Hello,

We need a conveyor-type flatbed CNC knife cutting table for garment, upholstery and gasket workshops. They now cut limp cloth, leather, card and foam by hand. We expect to sell 120 a year.

It must cut and crease sheet over 1,600 x 2,500 mm in one job, without anyone changing a tool. The sheet is up to 15 mm thick. Longer jobs should move on by themselves and come out at one end, level with the customers' packing tables, which stand at 830 mm. Travel speed should be at least 1 m/s, cut outlines true within 0.5 mm, and fold lines pressed with 300 N. Nothing may lie across the sheet to hold it down while it is being cut. People lean on the bed, so allow 500 N on it.

The table gets 3.7 x 2.8 m of floor; the operator's screen may stand beside it. Upper floors limit us to 1,500 kg. Customers have one 32 A outlet at 380 V three-phase, from which the machine may draw 9 kW, and compressed air at 6 bar. The rooms are dry but full of lint.

People walk round the machine while it runs. Moving parts should stop before they touch someone who gets in the way, even at full speed.

We are a machine-building shop: we weld, fold sheet and assemble. Our press brake folds up to 1.25 m. Our router mills bars up to 3 m long, but we cannot machine a whole frame once it is welded. Parts and labour should stay under 16,000 euros a machine.

Regards,
Product management

# The design

The length settles the layout first. If the sheet ran to and fro under a fixed bridge, 2.5 m of sheet and 2.5 m of travel would need 5 m of floor, and I have 3.7 m. So the sheet lies still and a gantry runs over it. An endless felt, 4 mm thick and 1,660 wide, carries the sheet and later takes it out over a roller at the front.

**Moving the felt without a motor**

The obvious way is a driven roller, with one more servo, reducer and drive to pay for out of 16,000 euros. But the gantry already travels 2.5 m under measured control. I let it take hold of the felt and drag it on, while the rollers idle. Four 20 mm air cylinders behind the beam press rubber pads down; at 6 bar each gives 314 mm² x 0.6 N/mm² = 188 N, or about 750 N in all. I estimate the felt's drag at 220 to 500 N, so the pads need a friction coefficient of 0.3 to 0.67. Four 16 mm posts in long bushes take the drag, so the cylinder rods only press. The price is that cutting stops during a feed.

**A straight track on a frame that nobody can mill**

The frame is welded from sawn box section: six 80 mm posts and two girders of 120 x 120 x 8, each 2,850 long. Welding pulls it out of true, and the shop can't machine it afterwards. Each rail therefore gets its own steel pad, 2,820 long, milled on the router with a seat and a shoulder. After welding and coating, jack screws set both pads straight and parallel within 0.05 mm. Then they are screwed down and the gap is filled with epoxy.

For the X drive I look at ball screws. A 20 mm screw of this length, with a 17 mm core, whirls at about 400 rpm; 1 m/s at a 20 mm lead needs 3,000. Toothed belts win, with a motor on each side so that the gantry can't skew. A 750 W servo through 5:1 on a 30-tooth pulley gives 2.4 N m x 5 / 23.9 mm = 500 N, or 475 N after losses, and 950 N for the pair. The gantry and head come to about 70 kg, so 10 m/s² needs 700 N. At 1.2 m/s the motors turn at 2,400 rpm. Peak pull is 1,425 N a side, and the reducer shaft is rated for 3,000 N across.

In Y a 400 W servo gives 250 N, and the 18 kg head needs 180 N for the same acceleration. Its reducer shaft takes 1,400 N across, and the peak pull is 750 N. The belts' pretension loads these shafts too; it isn't set yet, so the loads on the X and Y shafts are still to be worked out.

The beam is an extrusion, 135 mm deep, with both Y rails' seats milled in one set-up. Its second moment of area is about 3.0 million mm⁴. The 300 N creasing force at mid-span, over 1,820 mm, lifts it by 300 x 1,820³ / (48 x 70,000 x 3.0 million) = 0.18 mm, before any twist. The Z axis can make that up with depth.

**Holding limp sheet on 9 kW**

With nothing allowed across it, suction has to hold the sheet. At 2.5 kPa a piece of 0.1 m² is pressed down with 250 N. One open bed would leak wherever it is bare, and 9 kW buys no larger blower than 4 kW. So the deck is split into eight panels, each with an air-operated gate, and only the zones under the work are open. The gates open straight into the hollow girders, which serve as the ducts.

A solid aluminium deck 30 mm thick would weigh about 418 kg. Two skins on a honeycomb core, also 30 mm in all, weigh about 110 kg. The solid deck would take the machine from 1,318 to some 1,630 kg, over the limit. The panels lie on eight 60 x 60 x 4 tubes that span 1,690 mm; 500 N at the middle of one bends it by 0.5 mm at 14 MPa.

**Two tools that turn**

A plain drag knife would push thick foam along, so the blade oscillates by 1.6 mm, 18,000 times a minute. The creasing wheel has its own station, 130 mm to the side, so no tool is changed. Each station has a 100 W servo with a brake on a 5 mm lead screw. That gives 360 N after losses, against 300 N for creasing. A second 100 W servo turns the tool through 3:1, with 0.9 N m. The blade's edge lies on the turning axis, so its drag has almost no lever.

If the knife's motor turned with the blade, it would sweep a radius of 85 mm, and the Z motor's cover stands only 35 mm behind the tool. So the motor stands still, and a pair of small bearings in the crosshead lets the piston turn below it. About 79 g go up and down at 0.8 mm throw: 0.079 x 0.0008 x 1,885² = 225 N. A counterweight balances half of that mass, which leaves about 112 N to shake the head. The case sits on the knife's own guide, so the rod's push runs along the tool's axis, and a pillar beside it only keeps the case from turning. Easing two set screws frees the knife.

**Making 120 a year**

The side casings are 3,040 long, far beyond the brake, so they are extruded, as are the beam and its cover. The panels are 1.5 mm sheet with folds of at most 1,155 mm. The red end caps, gantry caps and tool covers are moulded ABS. Front and rear casing caps come from one mould, and the rear ones are drilled for a stop button. Brackets and plates are laser-cut, and the head's housings are milled. Motors, reducers, rails, bearings, blower and valves are bought.

Lint decides the sealed blocks on the X and Y rails, the sealed bearings of the turning spindles, the filter ahead of the blower and a closed cabinet with a filtered fan. The gantry's cables and air run through a sleeve in the far girder, along a chain in the casing and up behind the gantry's foot. The head's cables go on along a second chain behind the beam.

The order is: weld and coat the frame, set the pads, then fit blower, cabinet, deck, rollers, X drives, beam and head. The felt comes after the head, because its lower run hides the deck's screws. Panels and casings close the machine. The blower rolls out under the rear end, which has no low rail, and the cabinet opens when the far panel comes off.

**Check against the email**

- Area: met. Between the limit switches X has 2,504 mm, and both tools share 1,604 mm of width. That spares 2 mm at each end, so the switches must be set as closely.
- Thickness: met for cutting, as the blade's shank clears 22 mm. The creasing wheel stands 10 mm out of its holder, so it can sink no deeper than that into a thick sheet. Whether that folds 15 mm sheet isn't shown; if a trial fails, the wheel and its holder must be redrawn to reach deeper, as a wheel over 40 mm doesn't pass the tool socket.
- Speed: met by rating, 1.2 m/s.
- Accuracy of 0.5 mm: to be tested; belt stretch decides it.
- Creasing force: met, 360 N.
- Bed load: met. The tubes are worked above, and between two tubes, 520 mm apart, a strip of panel 100 mm wide would carry the load at 8 MPa in its skins. Both metals yield above 100.
- Feeding and hold-down: to be tested. Pad friction is the doubt in the first, and the pads land on the sheet itself where it lies under them. In the second, the outermost suction holes lie 25 mm inside the edge of the cut. Nothing lies across the sheet during a cut: the feed pads stand 25 mm above the felt, and only a sprung foot, 39.5 mm wide, rides round the blade.
- Height: met, 830 mm on screw feet.
- Floor: met by the machine itself; the light curtains need what is left. The body takes 3.30 x 2.23 m. The knife's loose cable swings out at the far end of travel and makes the width 2.48 m.
- Mass: met on the estimate of 1,318 kg, of 1,500 allowed.
- Power: met by rating. At full load the blower's motor draws about 4.6 kW to give its 4; with the 24 V supply and all servos at rated power, losses included, the sum is 7.8 kW. A 7.5 kW blower would draw about 8.5 kW and bring it to some 11.7 kW. The smaller one gives less suction, so the hold-down test has to be run with it. The email promises no second socket for the screen's computer, so it is fed from the cabinet, which brings the sum to 7.9 kW. The fullest phase carries at most the branch breaker's 16 A and the blower's 8.5 A, within the outlet's 32 A.
- Lint: to be tested.
- Stopping before contact: missed. Light beams guard the gantry, but they lead the head's front by only 36 mm. Braking 70 kg with 2,850 N takes at least 18 mm, which leaves 15 ms for the whole stopping chain. The end caps reach past the beams, and a flat hand passes under the lowest one, 57 mm above the felt. They soften a blow, no more. Before release, finger-fine light curtains must guard all four sides within the 3.7 x 2.8 m, just above the sheet at both ends, with the reset button outside them; they add to the cost. The floor leaves them 0.2 m at each end, which a hand at 2 m/s crosses in 0.1 s, so the whole stop has to be measured and take less.
- Shop limits: met. The longest fold is 1,155 mm, the longest bar on the router 2,998 mm, a cover strip with milled slots.
- Cost: not costed, so the 16,000 euros stay open until parts and hours are priced. The undriven felt, the shared mould and the unmachined frame serve it.

One more weak spot: the X switches trip 13 mm before the buffers. Stopping in that length would take 3.9 kN, more than the motors have, so the buffers must take the rest of an overrun: 50 J, and some 10 J more from the motors' rotors, if the motors don't brake. Whether they can has to be worked out before release. The Y switches, 8 mm before their buffers, leave too little as well.

The model doesn't have the light curtains and the reset button outside them. Still to be worked out are where their posts stand, how high they must reach so that nobody leans over them, and how the sheet passes under them at both ends.

design.py (build123d, millimetres) builds the pieces and their assembly, and ends with product, the parts list, where each made piece names the folder of its shop programs. Its other words: bodies: what moves as one, the first standing still; joins: how the copies of a body hold; joints: a tree, each at 0 in the pose drawn; stops: copies that meet at the end of a range; loops: pins that close a linkage; couples: gears, screws, belts and cables; followers: pushed along until they touch; springs: their two ends; cables: drawn only; order: each copy with the way it comes from, and how far; show: about six seconds of the product at work; carries: the load of its use; yearly: how many are made in a year; spec: the ratings, loads, sizes and flows of such a product; drives: what moves each axis; tools: tool points with their payload. Part 1 of 7:

FILE: design.py
"""Conveyor flatbed cutter, 1600 x 2500, with an oscillating knife and a creasing wheel.

X runs along the felt to the delivery roller, Y along the gantry, Z up.
"""
import math
from contextlib import contextmanager

from build123d import *


PX, PY, PZ = Vector(1, 0, 0), Vector(0, 1, 0), Vector(0, 0, 1)
SIDES = (-1, 1)

# ---------------------------------------------------------------- standard parts
PITCH = {3: 0.5, 4: 0.7, 5: 0.8, 6: 1, 8: 1.25, 10: 1.5, 20: 2.5}
CLEAR = {3: 3.4, 4: 4.5, 5: 5.5, 6: 6.6, 8: 9, 10: 11}
COUNTERBORE = {3: 6.5, 4: 8, 5: 10, 6: 11, 8: 15}
CAP_HEAD = {3: (5.5, 2.5), 4: (7, 3), 5: (8.5, 4), 6: (10, 5), 8: (13, 6), 10: (16, 8)}  # ISO 4762: head, key
BUTTON_HEAD = {3: (5.7, 1.65, 2), 4: (7.6, 2.2, 2.5), 5: (9.5, 2.75, 3), 6: (10.5, 3.3, 4), 10: (17.5, 5.5, 6)}  # ISO 7380: head, height, key
SUNK_HEAD = 2.24  # ISO 10642: head over thread
TAPPING_D, TAPPING_PILOT, LEAD_IN = 3.5, 2.7, 0.5
# Profile rails: width, height, waist, hole pitch, hole, counterbore, its depth; then the block's
# height, gap, width, length, steel length, holes along, holes across, thread, thread depth
RAIL_20 = (20, 17.5, 14.6, 60, 6, 9.5, 8.5, 30, 4.6, 44, 77.5, 50.5, 36, 32, 5, 6)
RAIL_15 = (15, 15, 11, 60, 4.5, 7.5, 5.3, 28, 4.3, 34, 61.4, 39.4, 26, 26, 4, 5)
RAIL_MINI = (15, 10, 12.6, 40, 3.5, 6, 4.5, 16, 4, 32, 42.1, 26.7, 20, 25, 3, 4)
# Servo flanges: square, pilot, bolt circle, screw, flange thickness, shaft, its length, body, encoder cap
SERVO_80 = (80, 70, 90, 6, 8, 19, 35, 100, 25)
SERVO_60 = (60, 50, 70, 5, 7, 14, 30, 75, 25)
SERVO_40 = (40, 30, 46, 4, 5, 8, 25, 60, 23)
BRAKE_L = 35
SWITCH_D, SWITCH_LONG, SWITCH_SHORT, SWITCH_GAP = 8, 60, 30, 1  # sensors, M8 x 1; the gap of an inductive one
# HTD 5M pulley of 30 teeth and its belt: over the teeth, over the belt's back, flanges, hub
PULLEY_TEETH, PULLEY_R, BELT_R, PULLEY_FLANGE, PULLEY_HUB, PULLEY_HUB_L, PULLEY_CHEEK = 30, 23.3, 25, 51, 36, 8, 1.5
PULLEY_LEAD = PULLEY_TEETH * 5  # mm a turn
REDUCTION = 5

# ---------------------------------------------------------------- felt and rollers
FELT_TOP, FELT_T, FELT_W = 830, 4, 1660
DECK_TOP = FELT_TOP - FELT_T
ROLLER_D, ROLLER_WALL, ROLLER_X = 120, 5, 1545
ROLLER_Z, ROLLER_END = DECK_TOP - ROLLER_D / 2, FELT_W / 2 + 3
HUB_D, HUB_RIM, HUB_SPIGOT = 150, 10, 25
ROLLER_BEARING = (30, 62, 16)  # 1206
HUB_DISH = 5
AXLE_D, AXLE_COLLAR, AXLE_FLATS = ROLLER_BEARING[0], 38, 16
BRACKET_Y, BRACKET_T, BRACKET_H, BRACKET_NOSE = 865, 15, 76, 70
BRACKET_SLOT = (-28, 52)
BRACKET_SCREWS = [(-200, -8), (-170, 10), (-140, -8)]  # from the roller's axis
RETURN_X, RETURN_D, RETURN_L, RETURN_AXLE = 700, 50, 1550, 12
RETURN_Z = ROLLER_Z - ROLLER_D / 2 - FELT_T - RETURN_D / 2
SEAT = 20

# ---------------------------------------------------------------- welded frame
BASE_L, BASE_W = 2580, 1860
POST, POST_WALL, POST_Z = 80, 6, 40
POST_X, POST_Y = (BASE_L - POST) / 2, (BASE_W - POST) / 2
POST_VENTS = [(-6, 25), (10, 32), (-26, 85)]
GIRDER, GIRDER_WALL, GIRDER_L, GIRDER_Z = 120, 8, 2850, 560
GIRDER_Y, GIRDER_TOP, GIRDER_MID = (BASE_W - GIRDER) / 2, GIRDER_Z + GIRDER, GIRDER_Z + GIRDER / 2
GIRDER_IN, GIRDER_OUT = GIRDER_Y - GIRDER / 2, GIRDER_Y + GIRDER / 2
GIRDER_END_T, GIRDER_END_GUSSET = 12, (52, 42)  # the gusset of the buffer's post: its foot and height
CROSS_X = BASE_L / 2 - 5 - GIRDER / 2
LOW_W, LOW_H, LOW_WALL, LOW_Z, BLOWER_WALL = 50, 80, 6, 90, 8
LOW_Y, LOW_X = POST_Y - POST / 2 + LOW_W / 2, POST_X - POST / 2 + LOW_W / 2
FOOT_PLATE_T, FOOT_D = 20, 70
SLEEVE_D, SLEEVES_X, SLEEVE_Z = 50, (-200, -290), 605  # one for the machine's cables, one for the mains
DUCT_PORT, MAIN_PIPE, STUB_Z = 50, 75, (515, GIRDER_Z + GIRDER_WALL)
PAD_W, PAD_T, PAD_SHOULDER, PAD_PITCH, PAD_SINK, PAD_JACK, GROUT_T = 30, 9, 3, 300, 5.5, (14, 5), 3
OUTRIGGER, OUTRIGGER_WALL, OUTRIGGER_L, OUTRIGGER_PITCH, OUTRIGGER_SCREWS = 40, 5, 140, 580, (30, 120)
TROUGH_X, TROUGH_Y, TROUGH_W, TROUGH_H, TROUGH_T = (-80, 1380), 1028, 60, 20, 3
TROUGH_Z = GIRDER_Z + OUTRIGGER
RIB_T, RIB_W, RIB_TIP, RIB_HEEL = 8, 24, 950, 1000

# ---------------------------------------------------------------- vacuum deck
ZONE_L, ZONE_W = 730, 884
ZONES_X = [k * ZONE_L for k in (-1.5, -0.5, 0.5, 1.5)]
SKIN_TOP, CORE_T, SKIN_UNDER, CORE_RIM, CORE_CELL = 4, 23, 3, 4, 100
DECK_Z = DECK_TOP - SKIN_TOP - CORE_T - SKIN_UNDER
SKIN_HOLE = 7  # ISO 273 coarse for M6: room for the scatter of the core's potted inserts
SUCTION_D, SUCTION_PITCH, SUCTION_GRID = 4.2, 50, (14, 16)
BEARER, BEARER_WALL, BEARER_DX, BEARER_END, BEARER_SCREWS = 60, 4, 260, 845, (300, 750)
BEARERS_X = [x + s * BEARER_DX for x in ZONES_X for s in SIDES]
STOOL_T, STOOL_TOP, LUG_L = BRACKET_Y - BEARER_END, DECK_Z - 4, 105
GATE_Y, GATE_PORT, GATE_SCREW, GATE_NECK = 858, 44, 42, 52
SEAL_T, SEAL_GAP = 5, 3.5
STRIP_W, STRIP_T, STRIP_DX = 50, 4, 300

# ---------------------------------------------------------------- casings and panels
CASING_X, CASING_L, CASING_OUT, CASING_IN, CASING_Z, CASING_T, CASING_R = -60, 3000, 1090, 936, 556, 4, 16
OUTRIGGERS_X = [CASING_X + k * OUTRIGGER_PITCH for k in range(-2, 3)]
TOP_STRIP_Y, TOP_STRIP_W, TOP_STRIP_H, TOP_STRIP_T, TOP_STRIP_SCREW = 927, 50, 20, 3, 955
TOP_STRIP_SLOT = 3  # between the centres of a slot's ends; it takes up the scatter of the casing's holes
CAP_L, CAP_LAP, CAP_IN, CAP_T, CAP_R, CAP_DRAFT, CAP_PLAY = 85, 20, 920, 2.5, 19, 1, 0.6
CAP_SCREWS = (970, 1050)  # from below
PANEL_T, PANEL_R, PANEL_Z, PANEL_SET_BACK, PANEL_FLANGE, PANEL_LIP = 1.5, 2, 38, 25, 23, 30
PANEL_L, PANEL_TOP, END_PANEL_TOP, SIDE_PANEL_TOP = POST_X - POST, GIRDER_Z - 2, GIRDER_TOP - 5, CASING_Z - 6
PANEL_GAP, SHIM_W = 2, 14  # to each post
PANEL_Y = BASE_W / 2 - PANEL_SET_BACK
PANEL_SCREW, PANEL_SCREWS_Z = 26, (180, 340, 500)  # off the post's middle
REAR_HOLES = [(s * 620, 520) for s in SIDES]
REAR_VENTS, REAR_VENT, REAR_VENT_Z = (-330, 0, 330), (300, 180), 420
# On the operator's side, from the middle of a panel: x, z and hole
DATA_GLAND, SCREEN_GLAND, AIR_INLET, PANEL_EARTH = (300, 190, 20), (240, 190, 20), (-100, 330, 14), (410, 175)
FAN_AT, FAN, FAN_T, FAN_PITCH, GRILLE_T = (330, 270), 120, 25, 105, 10
OUTLET_AT, OUTLET = (-340, 450), (200, 110)
# In the outer wall of the operator's casing: x, z and hole; then in its floor: x, y and hole
ISOLATOR, STOP_BUTTON, RESET_BUTTON = (-460, 665, 22), (1380, 790, 22), (1300, 790, 22)
MAINS_GLAND, CASING_EARTH = (ISOLATOR[0], 1050, 32), (-540, 1050)
REAR_STOP_Z = 770  # in both rear caps

# ---------------------------------------------------------------- X axis
X_STROKE, X_POSE = 2530, -920  # from buffer to buffer
X_RAIL_Y, X_RAIL_L, X_RAIL_Z, X_BLOCKS = 910, 2820, GIRDER_TOP + GROUT_T + PAD_T, 180
X_BELT_Y, X_BELT_W, X_BELT_Z, X_DRIVE_X, X_IDLER_X = 970, 30, 645, -1490, 1400
X_PLATE_T, X_PLATE_H, X_PLATE_SCREWS = 12, 100, [(x, z) for x in (1300, 1350) for z in (615, 650)]
X_REDUCER_L, X_REDUCER_PILOT, X_REDUCER_PCD, X_REDUCER_SHAFT, X_REDUCER_OUT = 100, 60, 70, 22, 56
IDLER_STUD, X_JACK_Z = 10, 625
X_WALL = ((-80, 53), (-80, 163))  # from the drive pulley's axis
SHOE_L, SHOE_T, SHOE_Y, SHOE_Z = 270, 15, (886, 1000), X_RAIL_Z + RAIL_20[7]
X_BUFFER, X_SWITCH, X_STOP_Z, BUFFER_D = 915, 894, 733, 30
X_BUFFER_L = GIRDER_L / 2 - X_STROKE / 2 - SHOE_L / 2
X_SWITCH_FACE = GIRDER_L / 2 - 2  # out of the shoe's reach; it trips 13 before the buffer
FOOT_T, FOOT_BASE, FOOT_SCREWS = 20, 150, (-55, 0, 55)
CLAMP_L, CLAMP_W, CLAMP_T = 60, 50, 8
CLAMP_SCREWS = [(u * 18, v * 19) for u in SIDES for v in SIDES]  # along and across the belt
GUARD_Y, GUARD_SCREW_Z = (660, 926), 576
X_CHAIN = (52, 35, 60, 50)  # width, height, bend radius, link pitch
X_CHAIN_FIXED, X_CHAIN_RUN, X_CHAIN_DRIVER, DRIVER, DRIVER_T = 60, 1360, 60, 25, 4
DRIVER_SCREWS = [(X_CHAIN_DRIVER + x, SHOE_Y[1] - 12) for x in (10, 30)]

# ---------------------------------------------------------------- gantry, from the lower front edge of the beam
BEAM_Z, BEAM_AHEAD = 873, 15
BEAM_D, BEAM_HALF, BEAM_WALL = 135, 1035, 6
BEAM_STEP, BEAM_FLOOR, BEAM_BOX, BEAM_BACK = 67, 32, 70, 127.5  # rail seat, belt trough, front box, back wall
BEAM_PORTS = [(-127, 16), (-9, 9), (-61, 58)]
BEAM_SCREWS, BEAM_DOWEL = (-98, -40), -20
COVER_T, COVER_FRONT, COVER_KNEE, COVER_BROW, COVER_LIP = 2.5, 21, -70, 106, 79
COVER_TOP = BEAM_BACK + COVER_T
COVER_SCREWS, COVER_SCREW_Z = (-1000, -600, -200, 200, 600), 117
COVER_SLOT_Y, COVER_SLOT_W = (880, 925), 8
Y_GUARD_Y, Y_GUARD_SCREWS, Y_GUARD_TOP = (815, BEAM_HALF - 1), (850, 1000), 103
END_T, END_X, END_TOP = 15, (-245, 33), 135
ARM_T, HOUSING_X, HOUSING_W, HOUSING_H, HOUSING_T = 5, (-310, 160), 55, 125, 1.5
HOUSING_Y = BEAM_HALF + END_T
NOSE_L, NOSE_PLUG, NOSE_R, NOSE_WALL, NOSE_SCREW, NOSE_SCREW_DZ, LIGHT_X, LIGHT_DZ = 88, 24, 6, 2.5, 12, 45, 74, 48
INSERT_D, DRAFT = 5.65, 1
NOSE_CORE_R, NOSE_FLOOR_R = 4, 2  # inside the cap
END_CABLES, BEAM_CABLES, HUB_BOX = (-215, 20), (-40, 32), (-150, 70)
Y_STROKE, Y_POSE = 1750, 400  # from buffer to buffer
Y_RAIL_L, Y_RAIL_FRONT, Y_RAIL_TOP, Y_BLOCKS = 2020, 32, -35, 190
Y_LAND, Y_LAND_T = (-12, 9), 2  # extruded under each rail, to be milled to a seat and a shoulder
Y_BELT_X, Y_BELT_W, Y_BELT_Z, Y_PULLEY_Y = -101, 25, 64, 985
Y_REDUCER_AXIS, Y_REDUCER_REACH, Y_REDUCER_SHAFT, Y_REDUCER_OUT = 65, 60, 16, 48
Y_BUFFER, Y_SWITCH = (17, 62), (22, 22)
SLIDER, SLIDER_T, SLIDER_NOSE, IDLER_SLOT, IDLER_TRAVEL = (50, 25), 12, 15, 12, 5
FEED_Y, FEED_X, FEED_STROKE, FEED_DROP = (-600, -200, 200, 600), -232, 30, 26
FEED_STEP = 300
FEED_ARM, FEED_ARM_W, FEED_ARM_T, FEED_ARM_SCREWS = (-255, -75), 50, 6, (-108, -86)
CYLINDER, CYLINDER_L, CYLINDER_HOLES, CYLINDER_NOSE, CYLINDER_SINK = 35.5, 67, 22, 10, 3
FEED_BAR, FEED_PAD = (30, 1400, 5), (30, 120, 3)
FEED_POST, FEED_POST_L, FEED_POST_DY = 16, 100, 42
FEED_BUSH, FEED_FLANGE, FEED_BUSH_PCD = (28, 70), (37, 6), 38
TRAY_X, TRAY_W, TRAY_H, TRAY_T, TRAY_Y = -175, 70, 50, 3, (-1020, 800)
Y_CHAIN, Y_CHAIN_RUN, Y_CHAIN_DRIVER, TONGUE_T = (50, 22, 38, 30), 1000, -90, 3

# ---------------------------------------------------------------- carriage, from the face of its plate at the beam's underside
PLATE_T, PLATE_HALF, PLATE_Z = 12, 120, (3, 188)
PLATE_X = RAIL_15[7] + PLATE_T
CHEEK_T, CHEEK_FRONT, CHEEK_BOTTOM, CHEEK_BACK, CHEEK_ARCH = 5, 85, -8, -119, (-75, 120)
CARRIAGE_HALF = PLATE_HALF + CHEEK_T
Y_SWITCH_FACE = Y_STROKE / 2 + CARRIAGE_HALF + 20  # it trips 8 before the buffer
CHEEK_SCREWS, CHEEK_HOLE, CHEEK_BOX_SCREWS = (32, 90, 150), (28, 128), (-105, -30)
SADDLE_Z, SADDLE_T, SADDLE_SCREW_Z, SADDLE_SCREWS = BEAM_STEP + RAIL_15[7], 10, 64, (-100, -25, 25, 100)
SADDLE_STOCK, SADDLE_SEAT_W = 1, 38
BOX_BACK, BOX_Z, BOX_WALL, BOX_SCREW_Z, LID_T = -191, 142, 3, 165, 2
Y_CHAIN_X = PLATE_X + BOX_BACK - TONGUE_T - 0.1 - Y_CHAIN[0] / 2
LID_SCREWS = [(x, s * (PLATE_HALF - 6)) for x in (-170, -60) for s in SIDES]
LID_HOLE = (-40, 95)
LID_EARTH, PLATE_EARTH = (-40, 35), (-52, 162)
HEAD_GLAND, HEAD_GLANDS, HEAD_GLAND_Z = 12, [-40 + 19 * k for k in range(7)], 160
BOARD_T, BOARD_EDGE, IO_BOARD_HOLE, HEAD_BOARD_HOLE = 1.6, 5, 3.2, 3.7
HEAD_BOARD, HEAD_BOARD_AT = (80, 130), (-105, 20, BOX_Z + 9)
# Plugs from the head board's middle: those of the module on the +y side, and those that are there once
MODULE_PLUGS = {"Z trunk": (-25, 13), "Z motor": (-13, 13), "C trunk": (-25, 38), "C motor": (-13, 38), "Z signals": (4, 22), "C signals": (4, 42),
                "Z switch": (22, 8), "C switch": (22, 16), "Z brake": (22, 24), "Z encoder": (22, 32), "C encoder": (22, 42)}
HEAD_PLUGS = {"sensors": (4, 0), "pointer": (22, 0), "knife trunk": (-25, 57), "knife": (-13, 57)}
TOOL_X, TOOLS_Y = 120, (-65, 65)
POINTER_D, POINTER_Z, HOLDER_W, HOLDER_Z, HOLDER_SCREWS = 14, -14, 22, (146, 172), (153, 165)

# ---------------------------------------------------------------- tool module, from the same face at the module's middle
Z_LIFT, Z_SPARE, Z_LEAD = 60, 3, 5  # from the top to the felt, and on into it
Z_STROKE = Z_LIFT + Z_SPARE
Z_RAIL_L, Z_RAIL_MID, Z_BLOCKS = 160, 84, (96, 141)
MODULE_HALF, SLIDE_X, SLIDE_Z = 52, (16, 26), (72, 163)
Z_STOP_Y, Z_STOP_D, DOWEL_L, NOTCH_R, NOTCH_H = (-30, -48), 8, 36, 8, 7
Z_SCREW, Z_SCREW_D, Z_THREAD_L = (47, -22), 12, 150
BALL_NUT, BALL_NUT_L, BALL_FLANGE, BALL_PCD = 24, 30, (40, 30, 10), 32
MOUNT_Z, MOUNT_HALF, MOUNT_STEP, MOUNT_SCREW_Z, MOUNT_SCREW_DY, Z_SWITCH_X = (166, 236), 21, 208, 177, 11, 18
Z_BEARING, RETAINER_T, RETAINER_SCREW = (10, 26, 8), 4, 14  # 7000
RING_PROUD = 0.5  # a pair of bearings stands out of its seat, so that its cover bears on the outer rings alone
COUPLING, COUPLING_Z = (20, 25), 198
C_HOUSING_Z, C_NOSE_R, C_NECK = (72, 137), 38, 88
C_SCREWS = [(s * 45, z) for s in SIDES for z in (84, 117)]
C_BEARING, SOCKET = (50, 65, 7), 40
SLEEVE_SPAN, SLEEVE_COLLAR, SLEEVE_SCREW_Z, RING_T, RING_D = (62, 162), 60, 66.5, 8.5, 60
FLAG_T, FLAG_R, FLAG_W, C_LAND = 1.5, 38, 10, 54.5  # the land that bears on an inner ring
FLAG_KEY, FLAG_KEY_R = 4, 23
C_TEETH, C_MOTOR, C_BELT_Z, C_BELT_W, C_PIN_Z = (24, 72), (50, 25.5), 145.5, 9, 143  # HTD 3M
MOTOR_PLATE_T, MOTOR_PLATE_FRONT, MOTOR_PLATE_SCREWS = 6, 104, (12, 44)
C_TAKE_UP = 2  # of the motor plate in its slots, from end to end
C_POSTS, C_SWITCH_X, PILLAR, PILLAR_D = [(79, s * 45) for s in SIDES], 85.5, (96, -33), 10
HOOD_X, HOOD_HALF, HOOD_Z, HOOD_WALL, HOOD_BROW, HOOD_R, HOOD_BAND, HOOD_SCREW_Z = (-3, 85), 55, (191, 372), 3, 35, 12, 40, 200
HOOD_INSIDE_R = HOOD_WALL / 2  # round the back wall
WIRE_HOLE = (32, 175, 16)  # y, z, diameter

# ---------------------------------------------------------------- tools, on their own axis
TIP_Z = FELT_TOP + Z_LIFT - BEAM_Z  # the wheel's rim, and the blade's point at mid stroke
CREASE_DEPTH, CUT_DEPTH = 0.5, 1.2
TOOL_COLLAR, TOOL_SEAT = 48, 1
WHEEL_D, WHEEL_T, FORK_Z, CREASER_TOP, KNOB = 36, 12, (27, 56), 194, (22, 30)
WHEEL_BEARING, WHEEL_SHIM, WHEEL_SCREW_Y = (6, 15, 5), 0.5, 13  # 696
PIN_H = 60
BARREL_Z, PISTON_BORE, PISTON_PLAY, PISTON_Z = (52, 181), 10, 0.05, 43
GUIDE_D, GUIDE_TOP = 30, 291
BUSH = (PISTON_BORE, 14, 16)
GUIDE_SPIGOT, GUIDE_RUN, GUIDE_WAY, GUIDE_PIN_Z, GUIDE_PIN_L = 28, (190, 246), 20.5, 171.5, 40
HEAD_BEARING, HEAD_BEARING_Z, HEAD_RING = (25, 37, 7), 272, 5  # a pair of 71805
PISTON_NOSE, BLADE_COLLAR = 8, (14, 7)
PRESSER_R, PRESSER_ROD, PRESSER_Z, PRESSER_T, PRESSER_D = 14, 5, TIP_Z - 3, 9, 39.5
PRESSER_HOLE, PRESSER_SOLE, PRESSER_RAMP = 15, 18, 5
SPRING_SEAT, SPRING_D, SPRING_WIRE, SPRING_FREE, SPRING_COILS = 100, 7.5, 0.7, 80, 30
ARM_Z, ARM_X, ARM_Y, ROD_WAY = (262, 284), (-32, 22), (-42, 55), 34
CRANK_Z, CRANK_THROW, CASE, CASE_Y, CASE_BORE, CASE_WALL = 307, 0.8, 44, (-21, 21), 38, 3.5
CASE_SCREWS, CASE_COVER_T = [(s * 17.5, -s * 16.5) for s in SIDES], 8
COVER_HOLES = [(s * 17.5, s * 17.5) for s in SIDES]
KNIFE_MOTOR, KNIFE_FLANGE, KNIFE_SHAFT, KNIFE_PILOT = (38, 62), 4, 6, 22
SWIVEL, SWIVEL_Z, BIG_END, OUTBOARD = (5, 14, 5), 257, (10, 26, 8), (6, 19, 6)  # a pair of 705, a 6000 and a 626
ROD_D, ROD_W, ROD_T, WRIST_Z, WRIST_BUSH, WRIST_PIN_L = 31, 11, 6, 283, (4, 7, 6), 12
CUP_D, CUP_THREAD, CUP_RING, CUP_NOSE = 19, (16, 0.75), 5.5, 1.5  # the crosshead, and the ring that clamps the swivel in it
ECCENTRIC_HUB, ECCENTRIC_L, ECCENTRIC_SCREW = 13, 12, 8.5
WEIGHT_D, WEIGHT_T, WEIGHT_FLAT = 28, 7, 6  # the counterweight

# ---------------------------------------------------------------- blower and electrics
BLOWER_X, BLOWER_LINE, BLOWER_FEET, BLOWER_Y, MOUNT_H = -370, -550, (-40, 160), 150, 30
BLOWER_Z = LOW_Z + LOW_H / 2 + MOUNT_H
BLOWER_NOSE, BLOWER_PORT_Z = 220, 65
BLOWER_BOLTS = [(s * 148, z) for s in SIDES for z in (25, 105)]
VALVE_TOP, FILTER_H, FILTER_EARS = BLOWER_Z + 125, 200, 100
HOSE_D, HOSE_Z, HOSE_CLAMP_W = 87, (455, 545), 12
VALVE_HALF, VALVE_OUT_X, ELBOW, SILENCER_L, NECK_L = 130, 20, (90, 170, 60), 300, 35  # the elbow's two legs and its radius
EXHAUST_Y, EXHAUST_Z, SPIGOT_FLANGE, SPIGOT_PITCH = BLOWER_LINE + VALVE_HALF + ELBOW[1], BLOWER_Z + BLOWER_PORT_Z, (100, 4), 80
RACK_Y, RACK_T, RACK_X, RACK_Z = 600, 4, (80, 1150), (75, 620)
RACK_SCREWS = [(x, z) for x in (130, 615, 1100) for z in (LOW_Z, 600)]
UPPER_Z = 610
CABINET_Y, CABINET_Z, CABINET_BACK, CABINET_LIP, CABINET_SCREW = (RACK_Y + RACK_T, 900), (136, 548), 28, 16, 21
DOOR_SEAL = (10, 4.8)
# The entry plate: its middle, size and screws, the pitches of its holes, and their sizes, three to a row from below
ENTRY_AT, ENTRY, ENTRY_SCREWS, ENTRY_PITCH = (822, 320), (72, 300, 8), (28, 142), (16, 20)
ENTRY_HOLES = [12, 3, 3, 3, 16, 3, 8, 8, 8, *[4] * 15, *[5] * 4, 7, *[6] * 9]
DRIVES_Z, LOWER_Z = 425, 230
# Units on the plate: width, height, depth, and the middle of each copy
UNITS = {
    "X servo drive": (65, 160, 170, [(150, DRIVES_Z), (235, DRIVES_Z)]),
    "Y servo drive": (55, 160, 150, [(315, DRIVES_Z)]),
    "Head servo drive": (40, 160, 135, [(385 + 55 * k, DRIVES_Z) for k in range(4)]),
    "Knife driver": (30, 120, 80, [(605, DRIVES_Z)]),
    "Motion controller": (200, 130, 50, [(750, DRIVES_Z)]),
    "Power supply": (100, 160, 45, [(935, DRIVES_Z)]),
    "Mains filter": (70, 160, 85, [(1070, DRIVES_Z)]),
    "Valve island": (190, 70, 60, [(220, LOWER_Z)]),
    "Dump valve": (40, 70, 50, [(375, LOWER_Z)]),
}
DIN_AT, DIN_L = (870, LOWER_Z), 480
DIN_UNITS = {"Brake relay": (16, 80, 70, [662, 682]), "Brake fuse": (8, 72, 56, [695]), "Safety relay": (45, 100, 110, [722]), "Contactor": (45, 85, 90, [780, 832, 884]), "Motor breaker": (45, 90, 85, [940]),
             "Main breaker": (72, 85, 72, [1005]), "Branch breaker": (36, 85, 72, [1065])}
IO_BOARD, IO_BOARD_AT, IO_SPACER = (160, 100), (520, LOWER_Z), 10
IO_PLUGS = {"supply": (-60, 33), "controller": (0, 33), "valves": (58, 33), "blower": (-62, -35), "gantry": (-40, -35), "head": (-16, -35), **{f"limit {k}": (24 + 12 * k, -35) for k in range(4)}}
EARTH_AT = (1010, 305)

# ---------------------------------------------------------------- pedestal, from the middle of its disc
PEDESTAL_AT, PEDESTAL_TURN = (1135, 1655), 39.5
DISC_D, DISC_T = 390, 10
COLUMN_R, COLUMN_ROUND, COLUMN_WALL, COLUMN_TOP, COLUMN_PORT, COLUMN_BAND = 138, 22, 3, 903, 100, 56
TOP_T, TOP_OVAL, TONGUE = 6, (240, 220), (160, 380)
KEY_TRAY, KEY_TRAY_AT, KEY_TRAY_T = (510, 340, 20), (32, -268), 2
KEY_TRAY_SCREWS = [(x, y) for x in (-55, 55) for y in (-350, -150)]
KEYBOARD, KEYBOARD_AT, MOUSE, MOUSE_AT = (380, 190, 14), (-15, -262), (62, 112, 30), (228, -245)
MONITOR, MONITOR_Z, SCREEN, MONITOR_FOOT = (400, 35, 326), 68, (384, 240), (200, 150)
PEDESTAL_WIRE, TOP_WIRE = (0, 25, 30), (0, 52, 20)


# ================================================================ features
CUT = Mode.SUBTRACT
ON_END = (Align.CENTER, Align.CENTER, Align.MIN)


def both(half):
    return (-half, half)


def aim(point, way=PZ, x_way=None):
    """The place at a point whose z axis runs along way."""
    return Plane(origin=point, z_dir=way, x_dir=x_way).location


def square(half_x, half_y=None):
    return [(u * half_x, v * (half_y or half_x)) for u in SIDES for v in SIDES]


def on_circle(pcd):
    """Four holes on a bolt circle, on the diagonals."""
    return square(pcd / 2 / math.sqrt(2))


def row(length, pitch, end=7):
    count = int((length - 2 * end) // pitch) + 1
    return [(k - (count - 1) / 2) * pitch for k in range(count)]


def block(x, y, z, mode=Mode.ADD):
    with Locations((min(x), min(y), min(z))):
        Box(abs(x[1] - x[0]), abs(y[1] - y[0]), abs(z[1] - z[0]), align=Align.MIN, mode=mode)


def rounds(d, points, way, length, mode=Mode.ADD):
    with Locations(*[aim(p, way) for p in points]):
        Cylinder(d / 2, length, align=ON_END, mode=mode)


def holes(d, points, way, depth):
    rounds(d, points, way, depth, CUT)


def tapped(m, points, way, depth):
    """A blind thread, with the tap drill's run-out under it."""
    holes(m, points, way, depth)
    holes(round(m - PITCH[m], 1), points, way, depth + 3 * PITCH[m])


def seat(d, point, way, depth):
    """A fitted bore with its lead-in."""
    holes(d, [point], way, depth)
    with Locations(aim(point, way)):
        Cone(d / 2 + LEAD_IN, d / 2, LEAD_IN, align=ON_END, mode=CUT)


def counterbored(m, points, way, depth, sink):
    holes(CLEAR[m], points, way, depth)
    holes(COUNTERBORE[m], points, way, sink)


def countersunk(m, points, way, depth):
    holes(CLEAR[m], points, way, depth)
    with Locations(*[aim(p, way) for p in points]):
        Cone(SUNK_HEAD * m / 2, m / 2, (SUNK_HEAD - 1) * m / 2, align=ON_END, mode=CUT)


def outline(corners):
    """A face from its corners: (u, v), or (u, v, radius) where it is rounded."""
    spots = [Vector(c[0], c[1]) for c in corners]
    ends, edges = [], []
    for k, (here, corner) in enumerate(zip(spots, corners)):
        a, b = (spots[k - 1] - here).normalized(), (spots[(k + 1) % len(spots)] - here).normalized()
        radius, half = (corner[2] if len(corner) > 2 else 0), math.radians(a.get_angle(b)) / 2
        reach = radius / math.tan(half)
        ends.append((here + a * reach, here + (a + b).normalized() * (radius / math.sin(half) - radius) if radius else None, here + b * reach))
    for k, (start, crown, end) in enumerate(ends):
        if (start - ends[k - 1][2]).length > 1e-6:
            edges.append(Edge.make_line(ends[k - 1][2], start))
        if crown is not None:
            edges.append(Edge.make_three_point_arc(start, crown, end))
    return Face(Wire(edges))


def oblong(u, v, radius=0):
    return [(u[0], v[0], radius), (u[1], v[0], radius), (u[1], v[1], radius), (u[0], v[1], radius)]


def strip(path, t, radius):
    """The section of a folded sheet: path is one face, the metal lies to its left, radius is inside the bends."""
    spots = [Vector(*p) for p in path]
    lefts = [PZ.cross((b - a).normalized()) for a, b in zip(spots, spots[1:])]
    face, back = [], []
    for k, here in enumerate(spots):
        a, b = lefts[max(k - 1, 0)], lefts[min(k, len(lefts) - 1)]
        turn, other = a.cross(b).Z, here + (a + b) * (t / (1 + a.dot(b)))
        bent = abs(turn) > 1e-9
        face.append((here.X, here.Y, bent * (radius + t * (turn > 0))))
        back.append((other.X, other.Y, bent * (radius + t * (turn < 0))))
    return face + back[::-1]


def prism(corners, axis, span, mode=Mode.ADD):
    """An outline drawn in y, z and run along "x"; in x, z along "y"; or in x, y along "z"."""
    plane, way = {"x": (Plane.YZ, PX), "y": (Plane.XZ, PY), "z": (Plane.XY, PZ)}[axis]
    extrude(Pos(way * span[0]) * (plane * outline(corners)), amount=span[1] - span[0], dir=way, mode=mode)


def turned(profile, mode=Mode.ADD):
    """A profile of diameters and heights, revolved about z."""
    revolve(Plane.XZ * outline([(d / 2, *rest) for d, *rest in profile]), axis=Axis.Z, mode=mode)


def ring(bore, outer, span, edge=0.0, mode=Mode.ADD):
    low, high = span
    rim = [(outer - 2 * edge, low), (outer, low + edge), (outer, high - edge), (outer - 2 * edge, high)] if edge else [(outer, low), (outer, high)]
    turned([(bore, low), *rim, (bore, high)], mode)


def box_tube(w, h, wall, axis, span):
    prism(oblong(both(w / 2), both(h / 2), 1.5 * wall), axis, span)
    prism(oblong(both(w / 2 - wall), both(h / 2 - wall), 0.5 * wall), axis, span, CUT)


def slots(centre, size, wide, axis, span):
    """A field of level slots for air, with bars as wide as the slots."""
    for v in row(size[1], 2 * wide, wide / 2):
        prism(oblong([centre[0] + u for u in both(size[0] / 2)], (centre[1] + v - wide / 2, centre[1] + v + wide / 2), wide / 2), axis, span, CUT)


def hexagon(flats, span, mode=Mode.ADD):
    prism([(flats / math.sqrt(3) * math.cos(k * math.pi / 3), flats / math.sqrt(3) * math.sin(k * math.pi / 3)) for k in range(6)], "z", span, mode)


def channel(w, h, t):
    return [(-w / 2, 0), (w / 2, 0), (w / 2, h), (w / 2 - t, h), (w / 2 - t, t), (t - w / 2, t), (t - w / 2, h), (-w / 2, h)]


# ================================================================ fasteners and bearings
def shank(m, length):
    return [(0, -length), (0.78 * m, -length), (m, 0.11 * m - length)]


def make_cap_screw(m, length):
    head, key = CAP_HEAD[m]
    with BuildPart() as screw:
        turned([*shank(m, length), (m, 0), (head, 0), (head, 0.9 * m), (head - 0.16 * m, m), (0, m)])
        hexagon(key, (0.45 * m, m), CUT)
    return screw.part


def make_button_screw(m, length):
    head, high, key = BUTTON_HEAD[m]
    with BuildPart() as screw:
        turned([*shank(m, length), (m, 0), (head, 0), (head, 0.15 * high), (0.9 * head, 0.4 * high), (1.3 * key, high), (0, high)])
        hexagon(key, (0.35 * high, high), CUT)
    return screw.part


def make_countersunk_screw(m, length):
    with BuildPart() as screw:
        turned([*shank(m, length), (m, (1 - SUNK_HEAD) * m / 2), (SUNK_HEAD * m, 0), (0, 0)])
        hexagon(BUTTON_HEAD[m][2], (-0.44 * m, 0), CUT)
    return screw.part


def make_set_screw(m, length):
    with BuildPart() as screw:
        turned([*shank(m, length), (m, 0), (0, 0)])
        hexagon(m / 2, (-0.39 * length, 0), CUT)
    return screw.part


def make_tapping_screw(length):
    with BuildPart() as screw:
        turned([(0, -length), (0.7, -length), (TAPPING_D, 2.8 - length), (TAPPING_D, 0), (6.6, 0), (6.6, 1.7), (4.5, 2.9), (0, 2.9)])
        block(both(1.6), both(0.4), (1.3, 2.9), CUT)
        block(both(0.4), both(1.6), (1.3, 2.9), CUT)
    return screw.part


def dowel(d, length):
    with BuildPart() as pin:
        ring(0, d, (0, length), d / 10)
    return pin.part


def make_beam_dowel():
    return dowel(6, 16)


def make_z_stop():
    return dowel(Z_STOP_D, DOWEL_L)


def make_wheel_pin():
    return dowel(WHEEL_BEARING[0], DOWEL_L)


def make_drive_pin():
    return dowel(3, 6)


def make_guide_pin():
    return dowel(3, GUIDE_PIN_L)


def make_wrist_pin():
    return dowel(WRIST_BUSH[0], WRIST_PIN_L)


def nut(m, flats, high):
    with BuildPart() as part:
        hexagon(flats, (0, high))
        ring(m, 1.16 * flats, (0, high), 0.08 * flats, Mode.INTERSECT)
    return part.part


def make_foot_nut():
    return nut(20, 30, 10)


def make_ball_screw_lock_nut():
    return nut(10, 16, 5)


def make_lock_nut_m5():
    return nut(5, 8, 4.7)


def make_chain_nut():
    return nut(4, 7, 3.2)


def make_earth_nut():
    return nut(6, 10, 3)


def make_switch_nut():
    return nut(SWITCH_D, 13, 4)


def washer(bore, outer, high, edge=0.0):
    with BuildPart() as part:
        ring(bore, outer, (0, high), edge)
    return part.part


def make_idler_washer():
    return washer(8.4, 16, 1.6)


def inner_ring(size):
    bore, outer, width = size
    return washer(bore, bore + 0.32 * (outer - bore), width)


def outer_ring(size):
    """The outer ring with its balls and seals."""
    bore, outer, width = size
    gap, lip = bore + 0.32 * (outer - bore) + 0.3, bore + 0.7 * (outer - bore)
    with BuildPart() as part:
        turned([(gap, 0.3), (lip, 0.3), (lip, 0), (outer, 0), (outer, width), (lip, width), (lip, width - 0.3), (gap, width - 0.3)])
    return part.part


def make_roller_bearing_inner():
    return inner_ring(ROLLER_BEARING)


def make_roller_bearing_outer():
    return outer_ring(ROLLER_BEARING)


def make_z_bearing_inner():
    return inner_ring(Z_BEARING)


def make_z_bearing_outer():
    return outer_ring(Z_BEARING)


def make_c_bearing_inner():
    return inner_ring(C_BEARING)


def make_c_bearing_outer():
    return outer_ring(C_BEARING)


def make_big_end_inner():
    return inner_ring(BIG_END)


def make_big_end_outer():
    return outer_ring(BIG_END)


def make_outboard_inner():
    return inner_ring(OUTBOARD)


def make_outboard_outer():
    return outer_ring(OUTBOARD)


def make_swivel_inner():
    return inner_ring(SWIVEL)


def make_swivel_outer():
    return outer_ring(SWIVEL)


def make_head_bearing_inner():
    return inner_ring(HEAD_BEARING)


def make_head_bearing_outer():
    return outer_ring(HEAD_BEARING)


def make_wheel_bearing_inner():
    return inner_ring(WHEEL_BEARING)


def make_wheel_bearing_outer():
    return outer_ring(WHEEL_BEARING)


# ================================================================ guides, motors and belts, as sold
def rail_section(size, play=0.0):
    w, h, waist = size[0] / 2 + play, size[1], size[2] / 2 + play
    half = [(w, -play), (w, 0.45 * h), (waist, 0.58 * h), (waist, 0.68 * h), (w, 0.8 * h), (w, h + play)]
    return half + [(-y, z) for y, z in half[::-1]]


def rail(size, length):
    _, high, _, pitch, hole, head, sink = size[:7]
    spots = [(x, 0, high) for x in row(length, pitch)]
    with BuildPart() as part:
        prism(rail_section(size), "x", both(length / 2))
        holes(hole, spots, -PZ, high)
        holes(head, spots, -PZ, sink)
    return part.part


def block_holes(size):
    return square(size[12] / 2, size[13] / 2)


def rail_block(size):
    high, gap, wide, long, steel, _, _, m, deep = size[7:]
    with BuildPart() as part:
        block(both(steel / 2), both(wide / 2), (gap, high))
        block(both(long / 2), both(wide / 2 - 0.6), (gap, high - 1.2))
        prism(rail_section(size, 0.1), "x", both(long / 2), CUT)
        holes(m, [(x, y, high) for x, y in block_holes(size)], -PZ, deep)
    return part.part


def make_x_rail():
    return rail(RAIL_20, X_RAIL_L)


def make_x_block():
    return rail_block(RAIL_20)


def make_y_rail():
    return rail(RAIL_15, Y_RAIL_L)


def make_y_block():
    return rail_block(RAIL_15)


def make_z_rail():
    return rail(RAIL_MINI, Z_RAIL_L)


def make_z_block():
    return rail_block(RAIL_MINI)


def servo_section(size):
    """The body's square, with its corners relieved for the flange screws."""
    half, notch = size[0] / 2, size[2] / 2 / math.sqrt(2) - CAP_HEAD[size[3]][0] / 2 - 0.5
    quarter = [(half, notch, 1), (notch, notch, 3), (notch, half, 1)]
    return [(x * c - y * s, x * s + y * c, r) for c, s in ((1, 0), (0, 1), (-1, 0), (0, -1)) for x, y, r in quarter]


def servo_plug(size, z):
    block(both(7), (size[0] / 2, size[0] / 2 + 10), (z - 7, z + 7))


def servo_stator(size):
    frame, pilot, pcd, m, flange, shaft, _, long, _ = size
    with BuildPart() as part:
        prism(oblong(both(frame / 2), both(frame / 2), 3), "z", (-flange, 0))
        prism(servo_section(size), "z", (-long, -flange))
        ring(0, pilot, (0, 2.5))
        servo_plug(size, 15 - long)
        holes(CLEAR[m], [(x, y, 0) for x, y in on_circle(pcd)], -PZ, flange)
        ring(0, shaft + 0.1, (-long, 2.5), mode=CUT)
        ring(0, frame / 2 + 1, (10 - long, -12), mode=CUT)
    return part.part


def servo_rotor(size, flat=False):
    frame, _, _, _, _, shaft, out, long, _ = size
    with BuildPart() as part:
        ring(0, shaft, (1 - long, out), 0.5)
        ring(0, frame / 2, (10.1 - long, -12.1))
        if flat:
            block((shaft / 2 - 0.5, shaft), both(shaft), (5, out), CUT)
    return part.part


def servo_cap(size, long, plug=True):
    with BuildPart() as part:
        prism(servo_section(size), "z", (-long, 0))
        if plug:
            servo_plug(size, -long / 2)
    return part.part


def make_x_motor_stator():
    return servo_stator(SERVO_80)


def make_x_motor_rotor():
    return servo_rotor(SERVO_80)


def make_x_encoder():
    return servo_cap(SERVO_80, SERVO_80[8])


def make_y_motor_stator():
    return servo_stator(SERVO_60)


def make_y_motor_rotor():
    return servo_rotor(SERVO_60)


def make_y_encoder():
    return servo_cap(SERVO_60, SERVO_60[8])


def make_z_motor_stator():
    return servo_stator(SERVO_40)


def make_z_motor_rotor():
    return servo_rotor(SERVO_40)


def make_z_brake():
    return servo_cap(SERVO_40, BRAKE_L)


def make_z_encoder():
    return servo_cap(SERVO_40, SERVO_40[8])


def make_c_motor_stator():
    return servo_stator(SERVO_40)


def make_c_motor_rotor():
    return servo_rotor(SERVO_40, flat=True)


def make_c_encoder():
    return servo_cap(SERVO_40, SERVO_40[8])


def make_x_reducer_case():
    frame, pilot, pcd, m = SERVO_80[:4]
    with BuildPart() as case:
        ring(0, frame, (-70, 0), 1)
        ring(0, X_REDUCER_PILOT, (0, 3))
        prism(oblong(both(frame / 2), both(frame / 2), 3), "z", (-X_REDUCER_L, -70))
        turned([(0, 3), (X_REDUCER_SHAFT + 0.1, 3), (X_REDUCER_SHAFT + 0.1, -30), (60, -30), (60, -60), (34.1, -60), (34.1, 3 - X_REDUCER_L), (pilot, 3 - X_REDUCER_L), (pilot, -X_REDUCER_L), (0, -X_REDUCER_L)], CUT)
        holes(6, [(x, y, 0) for x, y in on_circle(X_REDUCER_PCD)], -PZ, 12)
        holes(m, [(x, y, -X_REDUCER_L) for x, y in on_circle(pcd)], PZ, 15)
    return case.part


def make_x_reducer_output():
    with BuildPart() as shaft:
        ring(0, X_REDUCER_SHAFT, (-32, X_REDUCER_OUT), 0.5)
        ring(0, 56, (-45, -30.1))  # planet carrier
        block((0, X_REDUCER_SHAFT / 2 + 2.5), both(3), (16, X_REDUCER_OUT - 2))  # key 6 x 6
    return shaft.part


def make_x_reducer_input():
    with BuildPart() as hub:
        ring(0, 34, (5 - X_REDUCER_L, -60))
        ring(0, 12, (-60, -45.2))  # sun
        ring(0, SERVO_80[5], (-X_REDUCER_L, SERVO_80[6] + 1 - X_REDUCER_L), mode=CUT)
    return hub.part


def make_y_reducer_case():
    frame, pilot, pcd, m = SERVO_60[:4]
    axis = (0, 0, -Y_REDUCER_AXIS)
    with BuildPart() as case:
        prism(oblong(both(frame / 2), both(frame / 2), 3), "z", (-8, 0))
        ring(0, pilot - 0.04, (0, 3))
        ring(0, 56, (-Y_REDUCER_AXIS - 28, -8), 1)
        rounds(40, [axis], PX, Y_REDUCER_REACH)
        prism(oblong(both(frame / 2), (-Y_REDUCER_AXIS - frame / 2, frame / 2 - Y_REDUCER_AXIS), 3), "x", (35, Y_REDUCER_REACH))
        ring(0, Y_REDUCER_SHAFT + 0.1, (-Y_REDUCER_AXIS - 8, 3), mode=CUT)
        ring(0, 42, (-42, -25), mode=CUT)
        holes(26.1, [axis], PX, Y_REDUCER_REACH)
        holes(pilot, [(Y_REDUCER_REACH, 0, -Y_REDUCER_AXIS)], -PX, 3)
        holes(CLEAR[m], [(x, y, 0) for x, y in on_circle(pcd)], -PZ, 8)
        holes(m, [(Y_REDUCER_REACH, y, z - Y_REDUCER_AXIS) for y, z in on_circle(pcd)], -PX, 12)
    return case.part


def make_y_reducer_output():
    with BuildPart() as shaft:
        ring(0, Y_REDUCER_SHAFT, (-Y_REDUCER_AXIS - 7.9, Y_REDUCER_OUT), 0.5)
        ring(0, 40, (-41.9, -25.1))  # planet carrier
        block((0, Y_REDUCER_SHAFT / 2 + 2), both(2.5), (12, Y_REDUCER_OUT - 2))  # key 5 x 5
    return shaft.part


def make_y_reducer_input():
    with BuildPart() as hub:
        rounds(26, [(Y_REDUCER_SHAFT / 2 + 0.5, 0, -Y_REDUCER_AXIS)], PX, Y_REDUCER_REACH - 13)
        holes(SERVO_60[5], [(Y_REDUCER_REACH, 0, -Y_REDUCER_AXIS)], -PX, SERVO_60[6] + 1)
    return hub.part


def teeth(count, radius, depth, span):
    """A toothed rim for a round-tooth belt."""
    step, corners = 2 * math.pi / count, []
    for k in range(count):
        corners += [(r * math.cos((k + f) * step), r * math.sin((k + f) * step)) for f, r in ((-0.32, radius), (-0.2, radius - depth), (0.2, radius - depth), (0.32, radius))]
    prism(corners, "z", span)


def drive_pulley(belt, bore, key, rise):
    face = PULLEY_HUB_L + PULLEY_CHEEK
    with BuildPart() as pulley:
        ring(0, PULLEY_HUB, (0, PULLEY_HUB_L))
        ring(0, PULLEY_FLANGE, (PULLEY_HUB_L, face))
        teeth(PULLEY_TEETH, PULLEY_R, 2.2, (face, face + belt + 2))
        ring(0, PULLEY_FLANGE, (face + belt + 2, face + belt + 2 + PULLEY_CHEEK))
        ring(0, bore, (0, 50), mode=CUT)
        block((0, bore / 2 + rise + 0.3), both(key / 2), (0, 50), CUT)
        holes(5, [(0, 0, PULLEY_HUB_L / 2)], PY, PULLEY_HUB)
    return pulley.part


def make_x_pulley():
    return drive_pulley(X_BELT_W, X_REDUCER_SHAFT, 6, 2.5)


def make_y_pulley():
    return drive_pulley(Y_BELT_W, Y_REDUCER_SHAFT, 5, 2)


def idler_wheel(belt):
    half = belt / 2 + 1
    with BuildPart() as wheel:
        ring(0, PULLEY_FLANGE, both(half + PULLEY_CHEEK))
        ring(2 * PULLEY_R, 60, both(half), mode=CUT)
        ring(0, 17.1, both(half + PULLEY_CHEEK), mode=CUT)
    return wheel.part


def idler_stud(belt, stand, thread):
    """The stud with its bearings' inner rings; stand is from the belt's middle to the face that it is screwed against; a thread under 0 is tapped."""
    half = belt / 2 + 1.1 + PULLEY_CHEEK
    with BuildPart() as stud:
        turned([(0, -stand), (22, -stand), (22, -half), (17, -half), (17, half), (22, half), (22, half + 3), (0, half + 3)])
        hexagon(8, (half - 3, half + 3), CUT)
        ring(0, IDLER_STUD, sorted((-stand, -stand - thread)), mode=Mode.ADD if thread > 0 else CUT)
    return stud.part


X_STUD, Y_STUD = (X_BELT_Y - GIRDER_OUT - X_PLATE_T, X_PLATE_T - 1), (Y_BELT_X + BEAM_D - BEAM_WALL, -20)


def make_x_idler():
    return idler_wheel(X_BELT_W)


def make_x_idler_stud():
    return idler_stud(X_BELT_W, *X_STUD)


def make_y_idler():
    return idler_wheel(Y_BELT_W)


def make_y_idler_stud():
    return idler_stud(Y_BELT_W, *Y_STUD)

def loop_belt(centres, inner, outer, width):
    with BuildPart() as belt:
        with BuildSketch():
            SlotCenterToCenter(centres, 2 * outer)
            SlotCenterToCenter(centres, 2 * inner, mode=CUT)
        extrude(amount=width / 2, both=True)
    return belt.part


def make_x_belt():  # drawn to the root of its teeth
    return loop_belt(X_IDLER_X - X_DRIVE_X, PULLEY_R, BELT_R, X_BELT_W)


def make_y_belt():  # drawn to the root of its teeth
    return loop_belt(2 * Y_PULLEY_Y, PULLEY_R, BELT_R, Y_BELT_W)


def make_felt():
    return loop_belt(2 * ROLLER_X, ROLLER_D / 2, ROLLER_D / 2 + FELT_T, FELT_W)


C_RADII = [n * 3 / (2 * math.pi) - 0.38 for n in C_TEETH]
C_CENTRES = math.dist(C_MOTOR, (TOOL_X, 0))
C_FACE = (C_BELT_Z - C_BELT_W / 2 - 0.6, C_BELT_Z + C_BELT_W / 2 + 0.6)
C_PULLEY_TOP = SLEEVE_SPAN[1] - RING_T - FLAG_T
C_HUB_L = 7


def make_c_belt():
    small, large = C_RADII
    lean = math.asin((large - small) / C_CENTRES)
    with BuildPart() as belt:
        for grow, mode in ((1.2, Mode.ADD), (0, CUT)):
            a, b = Vector(-math.sin(lean), math.cos(lean)) * (small + grow), Vector(-math.sin(lean), math.cos(lean)) * (large + grow) + PX * C_CENTRES
            with BuildSketch():
                with BuildLine():
                    Line(a, b)
                    ThreePointArc(b, (C_CENTRES + large + grow, 0), (b.X, -b.Y))
                    Line((b.X, -b.Y), (a.X, -a.Y))
                    ThreePointArc((a.X, -a.Y), (-small - grow, 0), a)
                make_face()
            extrude(amount=C_BELT_W / 2, both=True, mode=mode)
        runs = [a + (b - a).normalized() * (9 + 3 * k) for k in range(17)]
        rounds(2, [(p.X, s * p.Y, -C_BELT_W / 2) for p in runs for s in SIDES], PZ, C_BELT_W)  # teeth
    return belt.part


def make_c_motor_pulley():
    with BuildPart() as pulley:
        teeth(C_TEETH[0], C_RADII[0], 1.2, C_FACE)
        ring(0, 27, (C_FACE[0] - 1.2, C_FACE[0]))
        ring(0, 27, (C_FACE[1], C_PULLEY_TOP))
        ring(0, 17, (C_PULLEY_TOP, C_PULLEY_TOP + C_HUB_L))
        ring(0, SERVO_40[5], (0, 200), mode=CUT)
        holes(3, [(0, 0, C_PULLEY_TOP + C_HUB_L / 2)], PX, 10)
    return pulley.part


def make_c_pulley():
    with BuildPart() as pulley:
        teeth(C_TEETH[1], C_RADII[1], 1.2, C_FACE)
        ring(0, C_LAND, (C_HOUSING_Z[1], C_FACE[0]))
        ring(0, 73, (C_FACE[0] - 1.2, C_FACE[0]))
        ring(0, 73, (C_FACE[1], C_PULLEY_TOP))
        ring(0, C_BEARING[0], (0, 200), mode=CUT)
        block((0, C_BEARING[0] / 2 + 1.7), both(1.5), (0, 200), CUT)  # keyway
    return pulley.part


def make_ball_screw():
    top = MOUNT_Z[0]
    with BuildPart() as screw:
        turned([(0, top - Z_THREAD_L), (Z_SCREW_D - 1, top - Z_THREAD_L), (Z_SCREW_D, top - Z_THREAD_L + 0.5), (Z_SCREW_D, top), (Z_BEARING[0], top), (Z_BEARING[0], top + 28), (8, top + 28), (8, top + 43), (0, top + 43)])
    return screw.part


def make_ball_nut():
    across, flats, thick = BALL_FLANGE
    with BuildPart() as part:
        ring(0, across, (0, thick))
        block(both(flats / 2), both(across), (0, thick), Mode.INTERSECT)
        ring(0, BALL_NUT, (-BALL_NUT_L, 0), 0.5)
        ring(0, Z_SCREW_D, (-BALL_NUT_L, thick), mode=CUT)
        holes(CLEAR[4], [(x, y, 0) for x, y in on_circle(BALL_PCD)], PZ, thick)
    return part.part


def make_coupling():
    d, long = COUPLING
    with BuildPart() as part:
        ring(8, d, (0, long), 0.5)
        ring(d - 4, d, (9, long - 9), mode=CUT)  # bellows
    return part.part


def switch(long):
    with BuildPart() as part:
        ring(0, SWITCH_D, (0, long), 0.4)
    return part.part


def make_limit_switch():
    return switch(SWITCH_SHORT)


def make_z_switch():
    return switch(SWITCH_LONG)


def make_zero_switch():
    return switch(SWITCH_SHORT)


def make_light_beam():
    with BuildPart() as sensor:
        add(switch(SWITCH_SHORT))
        ring(0, 11, (-1.5, 0.4), 0.3)
        ring(SWITCH_D, 12, (0, 0.4), mode=CUT)
    return sensor.part


def buffer(root, tip, long, stud):
    with BuildPart() as part:
        turned([(0, -stud), (6, -stud), (6, 0), (root, 0), (tip, long, 3), (0, long)])
    return part.part


def make_x_buffer():
    return buffer(BUFFER_D, BUFFER_D - 2, X_BUFFER_L, GIRDER_END_T)


def make_y_buffer():
    return buffer(BUFFER_D, 18, BEAM_HALF - Y_STROKE / 2 - CARRIAGE_HALF, 12)


def chain(size, lower, upper):
    """An energy chain, with its bend about the origin and both runs towards -x."""
    wide, high, radius, pitch = size

    def band(half):
        a, b = radius + half, radius - half
        return [(-lower, -a), (a, -a, a), (a, a, a), (-upper, a), (-upper, b), (b, b, b), (b, -b, b), (-lower, -b)]

    links = [aim((-x - pitch / 2, 0, s * radius)) for s, long in ((-1, lower - 40), (1, upper)) for x in range(0, int(long - pitch), pitch)]
    count = round(math.pi * radius / pitch)
    links += [Rot(0, 180 * (k + 0.5) / count, 0) * Pos(0, 0, radius) for k in range(count)]
    with BuildPart() as part:
        prism(band(high / 2), "y", both(wide / 2))
        prism(band(high / 2 - 3), "y", both(wide / 2 - 4), CUT)
        with Locations(*links):
            Box(0.55 * pitch, wide - 8, high + 8, mode=CUT)
        holes(CLEAR[4], [(20 - lower, s * wide / 4, -radius - high / 2) for s in SIDES], PZ, 3)
        block((-lower, 30 - lower), both(wide / 2 - 4), (-radius, high - radius), CUT)
    return part.part


X_CHAIN_END, Y_CHAIN_END = X_POSE + X_CHAIN_DRIVER, Y_POSE + Y_CHAIN_DRIVER
X_CHAIN_BEND, Y_CHAIN_BEND = (X_CHAIN_FIXED + X_CHAIN_END + X_CHAIN_RUN) / 2, (Y_CHAIN_END - Y_CHAIN_RUN) / 2


def make_x_chain():
    return chain(X_CHAIN, X_CHAIN_BEND - X_CHAIN_FIXED, X_CHAIN_BEND - X_CHAIN_END)


def make_y_chain():
    return chain(Y_CHAIN, -Y_CHAIN_BEND, Y_CHAIN_END - Y_CHAIN_BEND)


DRIVER_EDGE = TROUGH_Y - X_CHAIN[0] / 2 - 0.1


def make_chain_driver():
    edge, t = DRIVER_EDGE, DRIVER_T
    with BuildPart() as part:
        prism([(edge - DRIVER, 0), (edge, 0), (edge, DRIVER), (edge - t, DRIVER), (edge - t, t), (edge - DRIVER, t)], "x", (X_CHAIN_DRIVER, X_CHAIN_DRIVER + 40))
        holes(CLEAR[5], [(x, y, 0) for x, y in DRIVER_SCREWS], PZ, t)
        holes(CLEAR[4], [(x, edge, 15) for x, _ in DRIVER_SCREWS], -PY, t)  # for the chain's end bracket
    return part.part


# ================================================================ welded frame
def post_holes(way, offsets):
    """Panel screws in the face that looks against way."""
    across = PZ.cross(way)
    holes(5, [across * o - way * (POST / 2) + PZ * (z - POST_Z) for o in offsets for z in PANEL_SCREWS_Z], way, POST_WALL)


def corner_post(vents=()):
    with BuildPart() as post:
        box_tube(POST, POST, POST_WALL, "z", (0, GIRDER_Z - POST_Z))
        post_holes(PX, [PANEL_SCREW - 2])
        post_holes(PY, [2 - PANEL_SCREW])
        if vents:
            holes(6, [(y, POST / 2, z) for y, z in vents], -PY, POST_WALL)
    return post.part


def make_corner_post():
    return corner_post()


def make_front_post():
    return corner_post([(-y, z) for y, z in POST_VENTS])


def make_middle_post():
    with BuildPart() as post:
        box_tube(POST, POST, POST_WALL, "z", (0, GIRDER_Z - POST_Z))
        post_holes(PX, [PANEL_SCREW - 2])
        post_holes(-PX, [2 - PANEL_SCREW])
    return post.part


def make_foot_plate():
    with BuildPart() as plate:
        prism(oblong(both(POST / 2), both(POST / 2), 1.5 * POST_WALL), "z", (0, FOOT_PLATE_T))
        holes(20, [(0, 0, 0)], PZ, FOOT_PLATE_T)
    return plate.part


def make_levelling_foot():
    with BuildPart() as foot:
        turned([(0, 0), (FOOT_D, 0), (FOOT_D, 5), (40, 8), (20, 8), (20, 68), (17, 70), (0, 70)])
    return foot.part


PAD_SCREWS = row(X_RAIL_L, PAD_PITCH)
PAD_JACKS = [(x + s * PAD_JACK[0], s * PAD_JACK[1]) for x in PAD_SCREWS for s in SIDES]
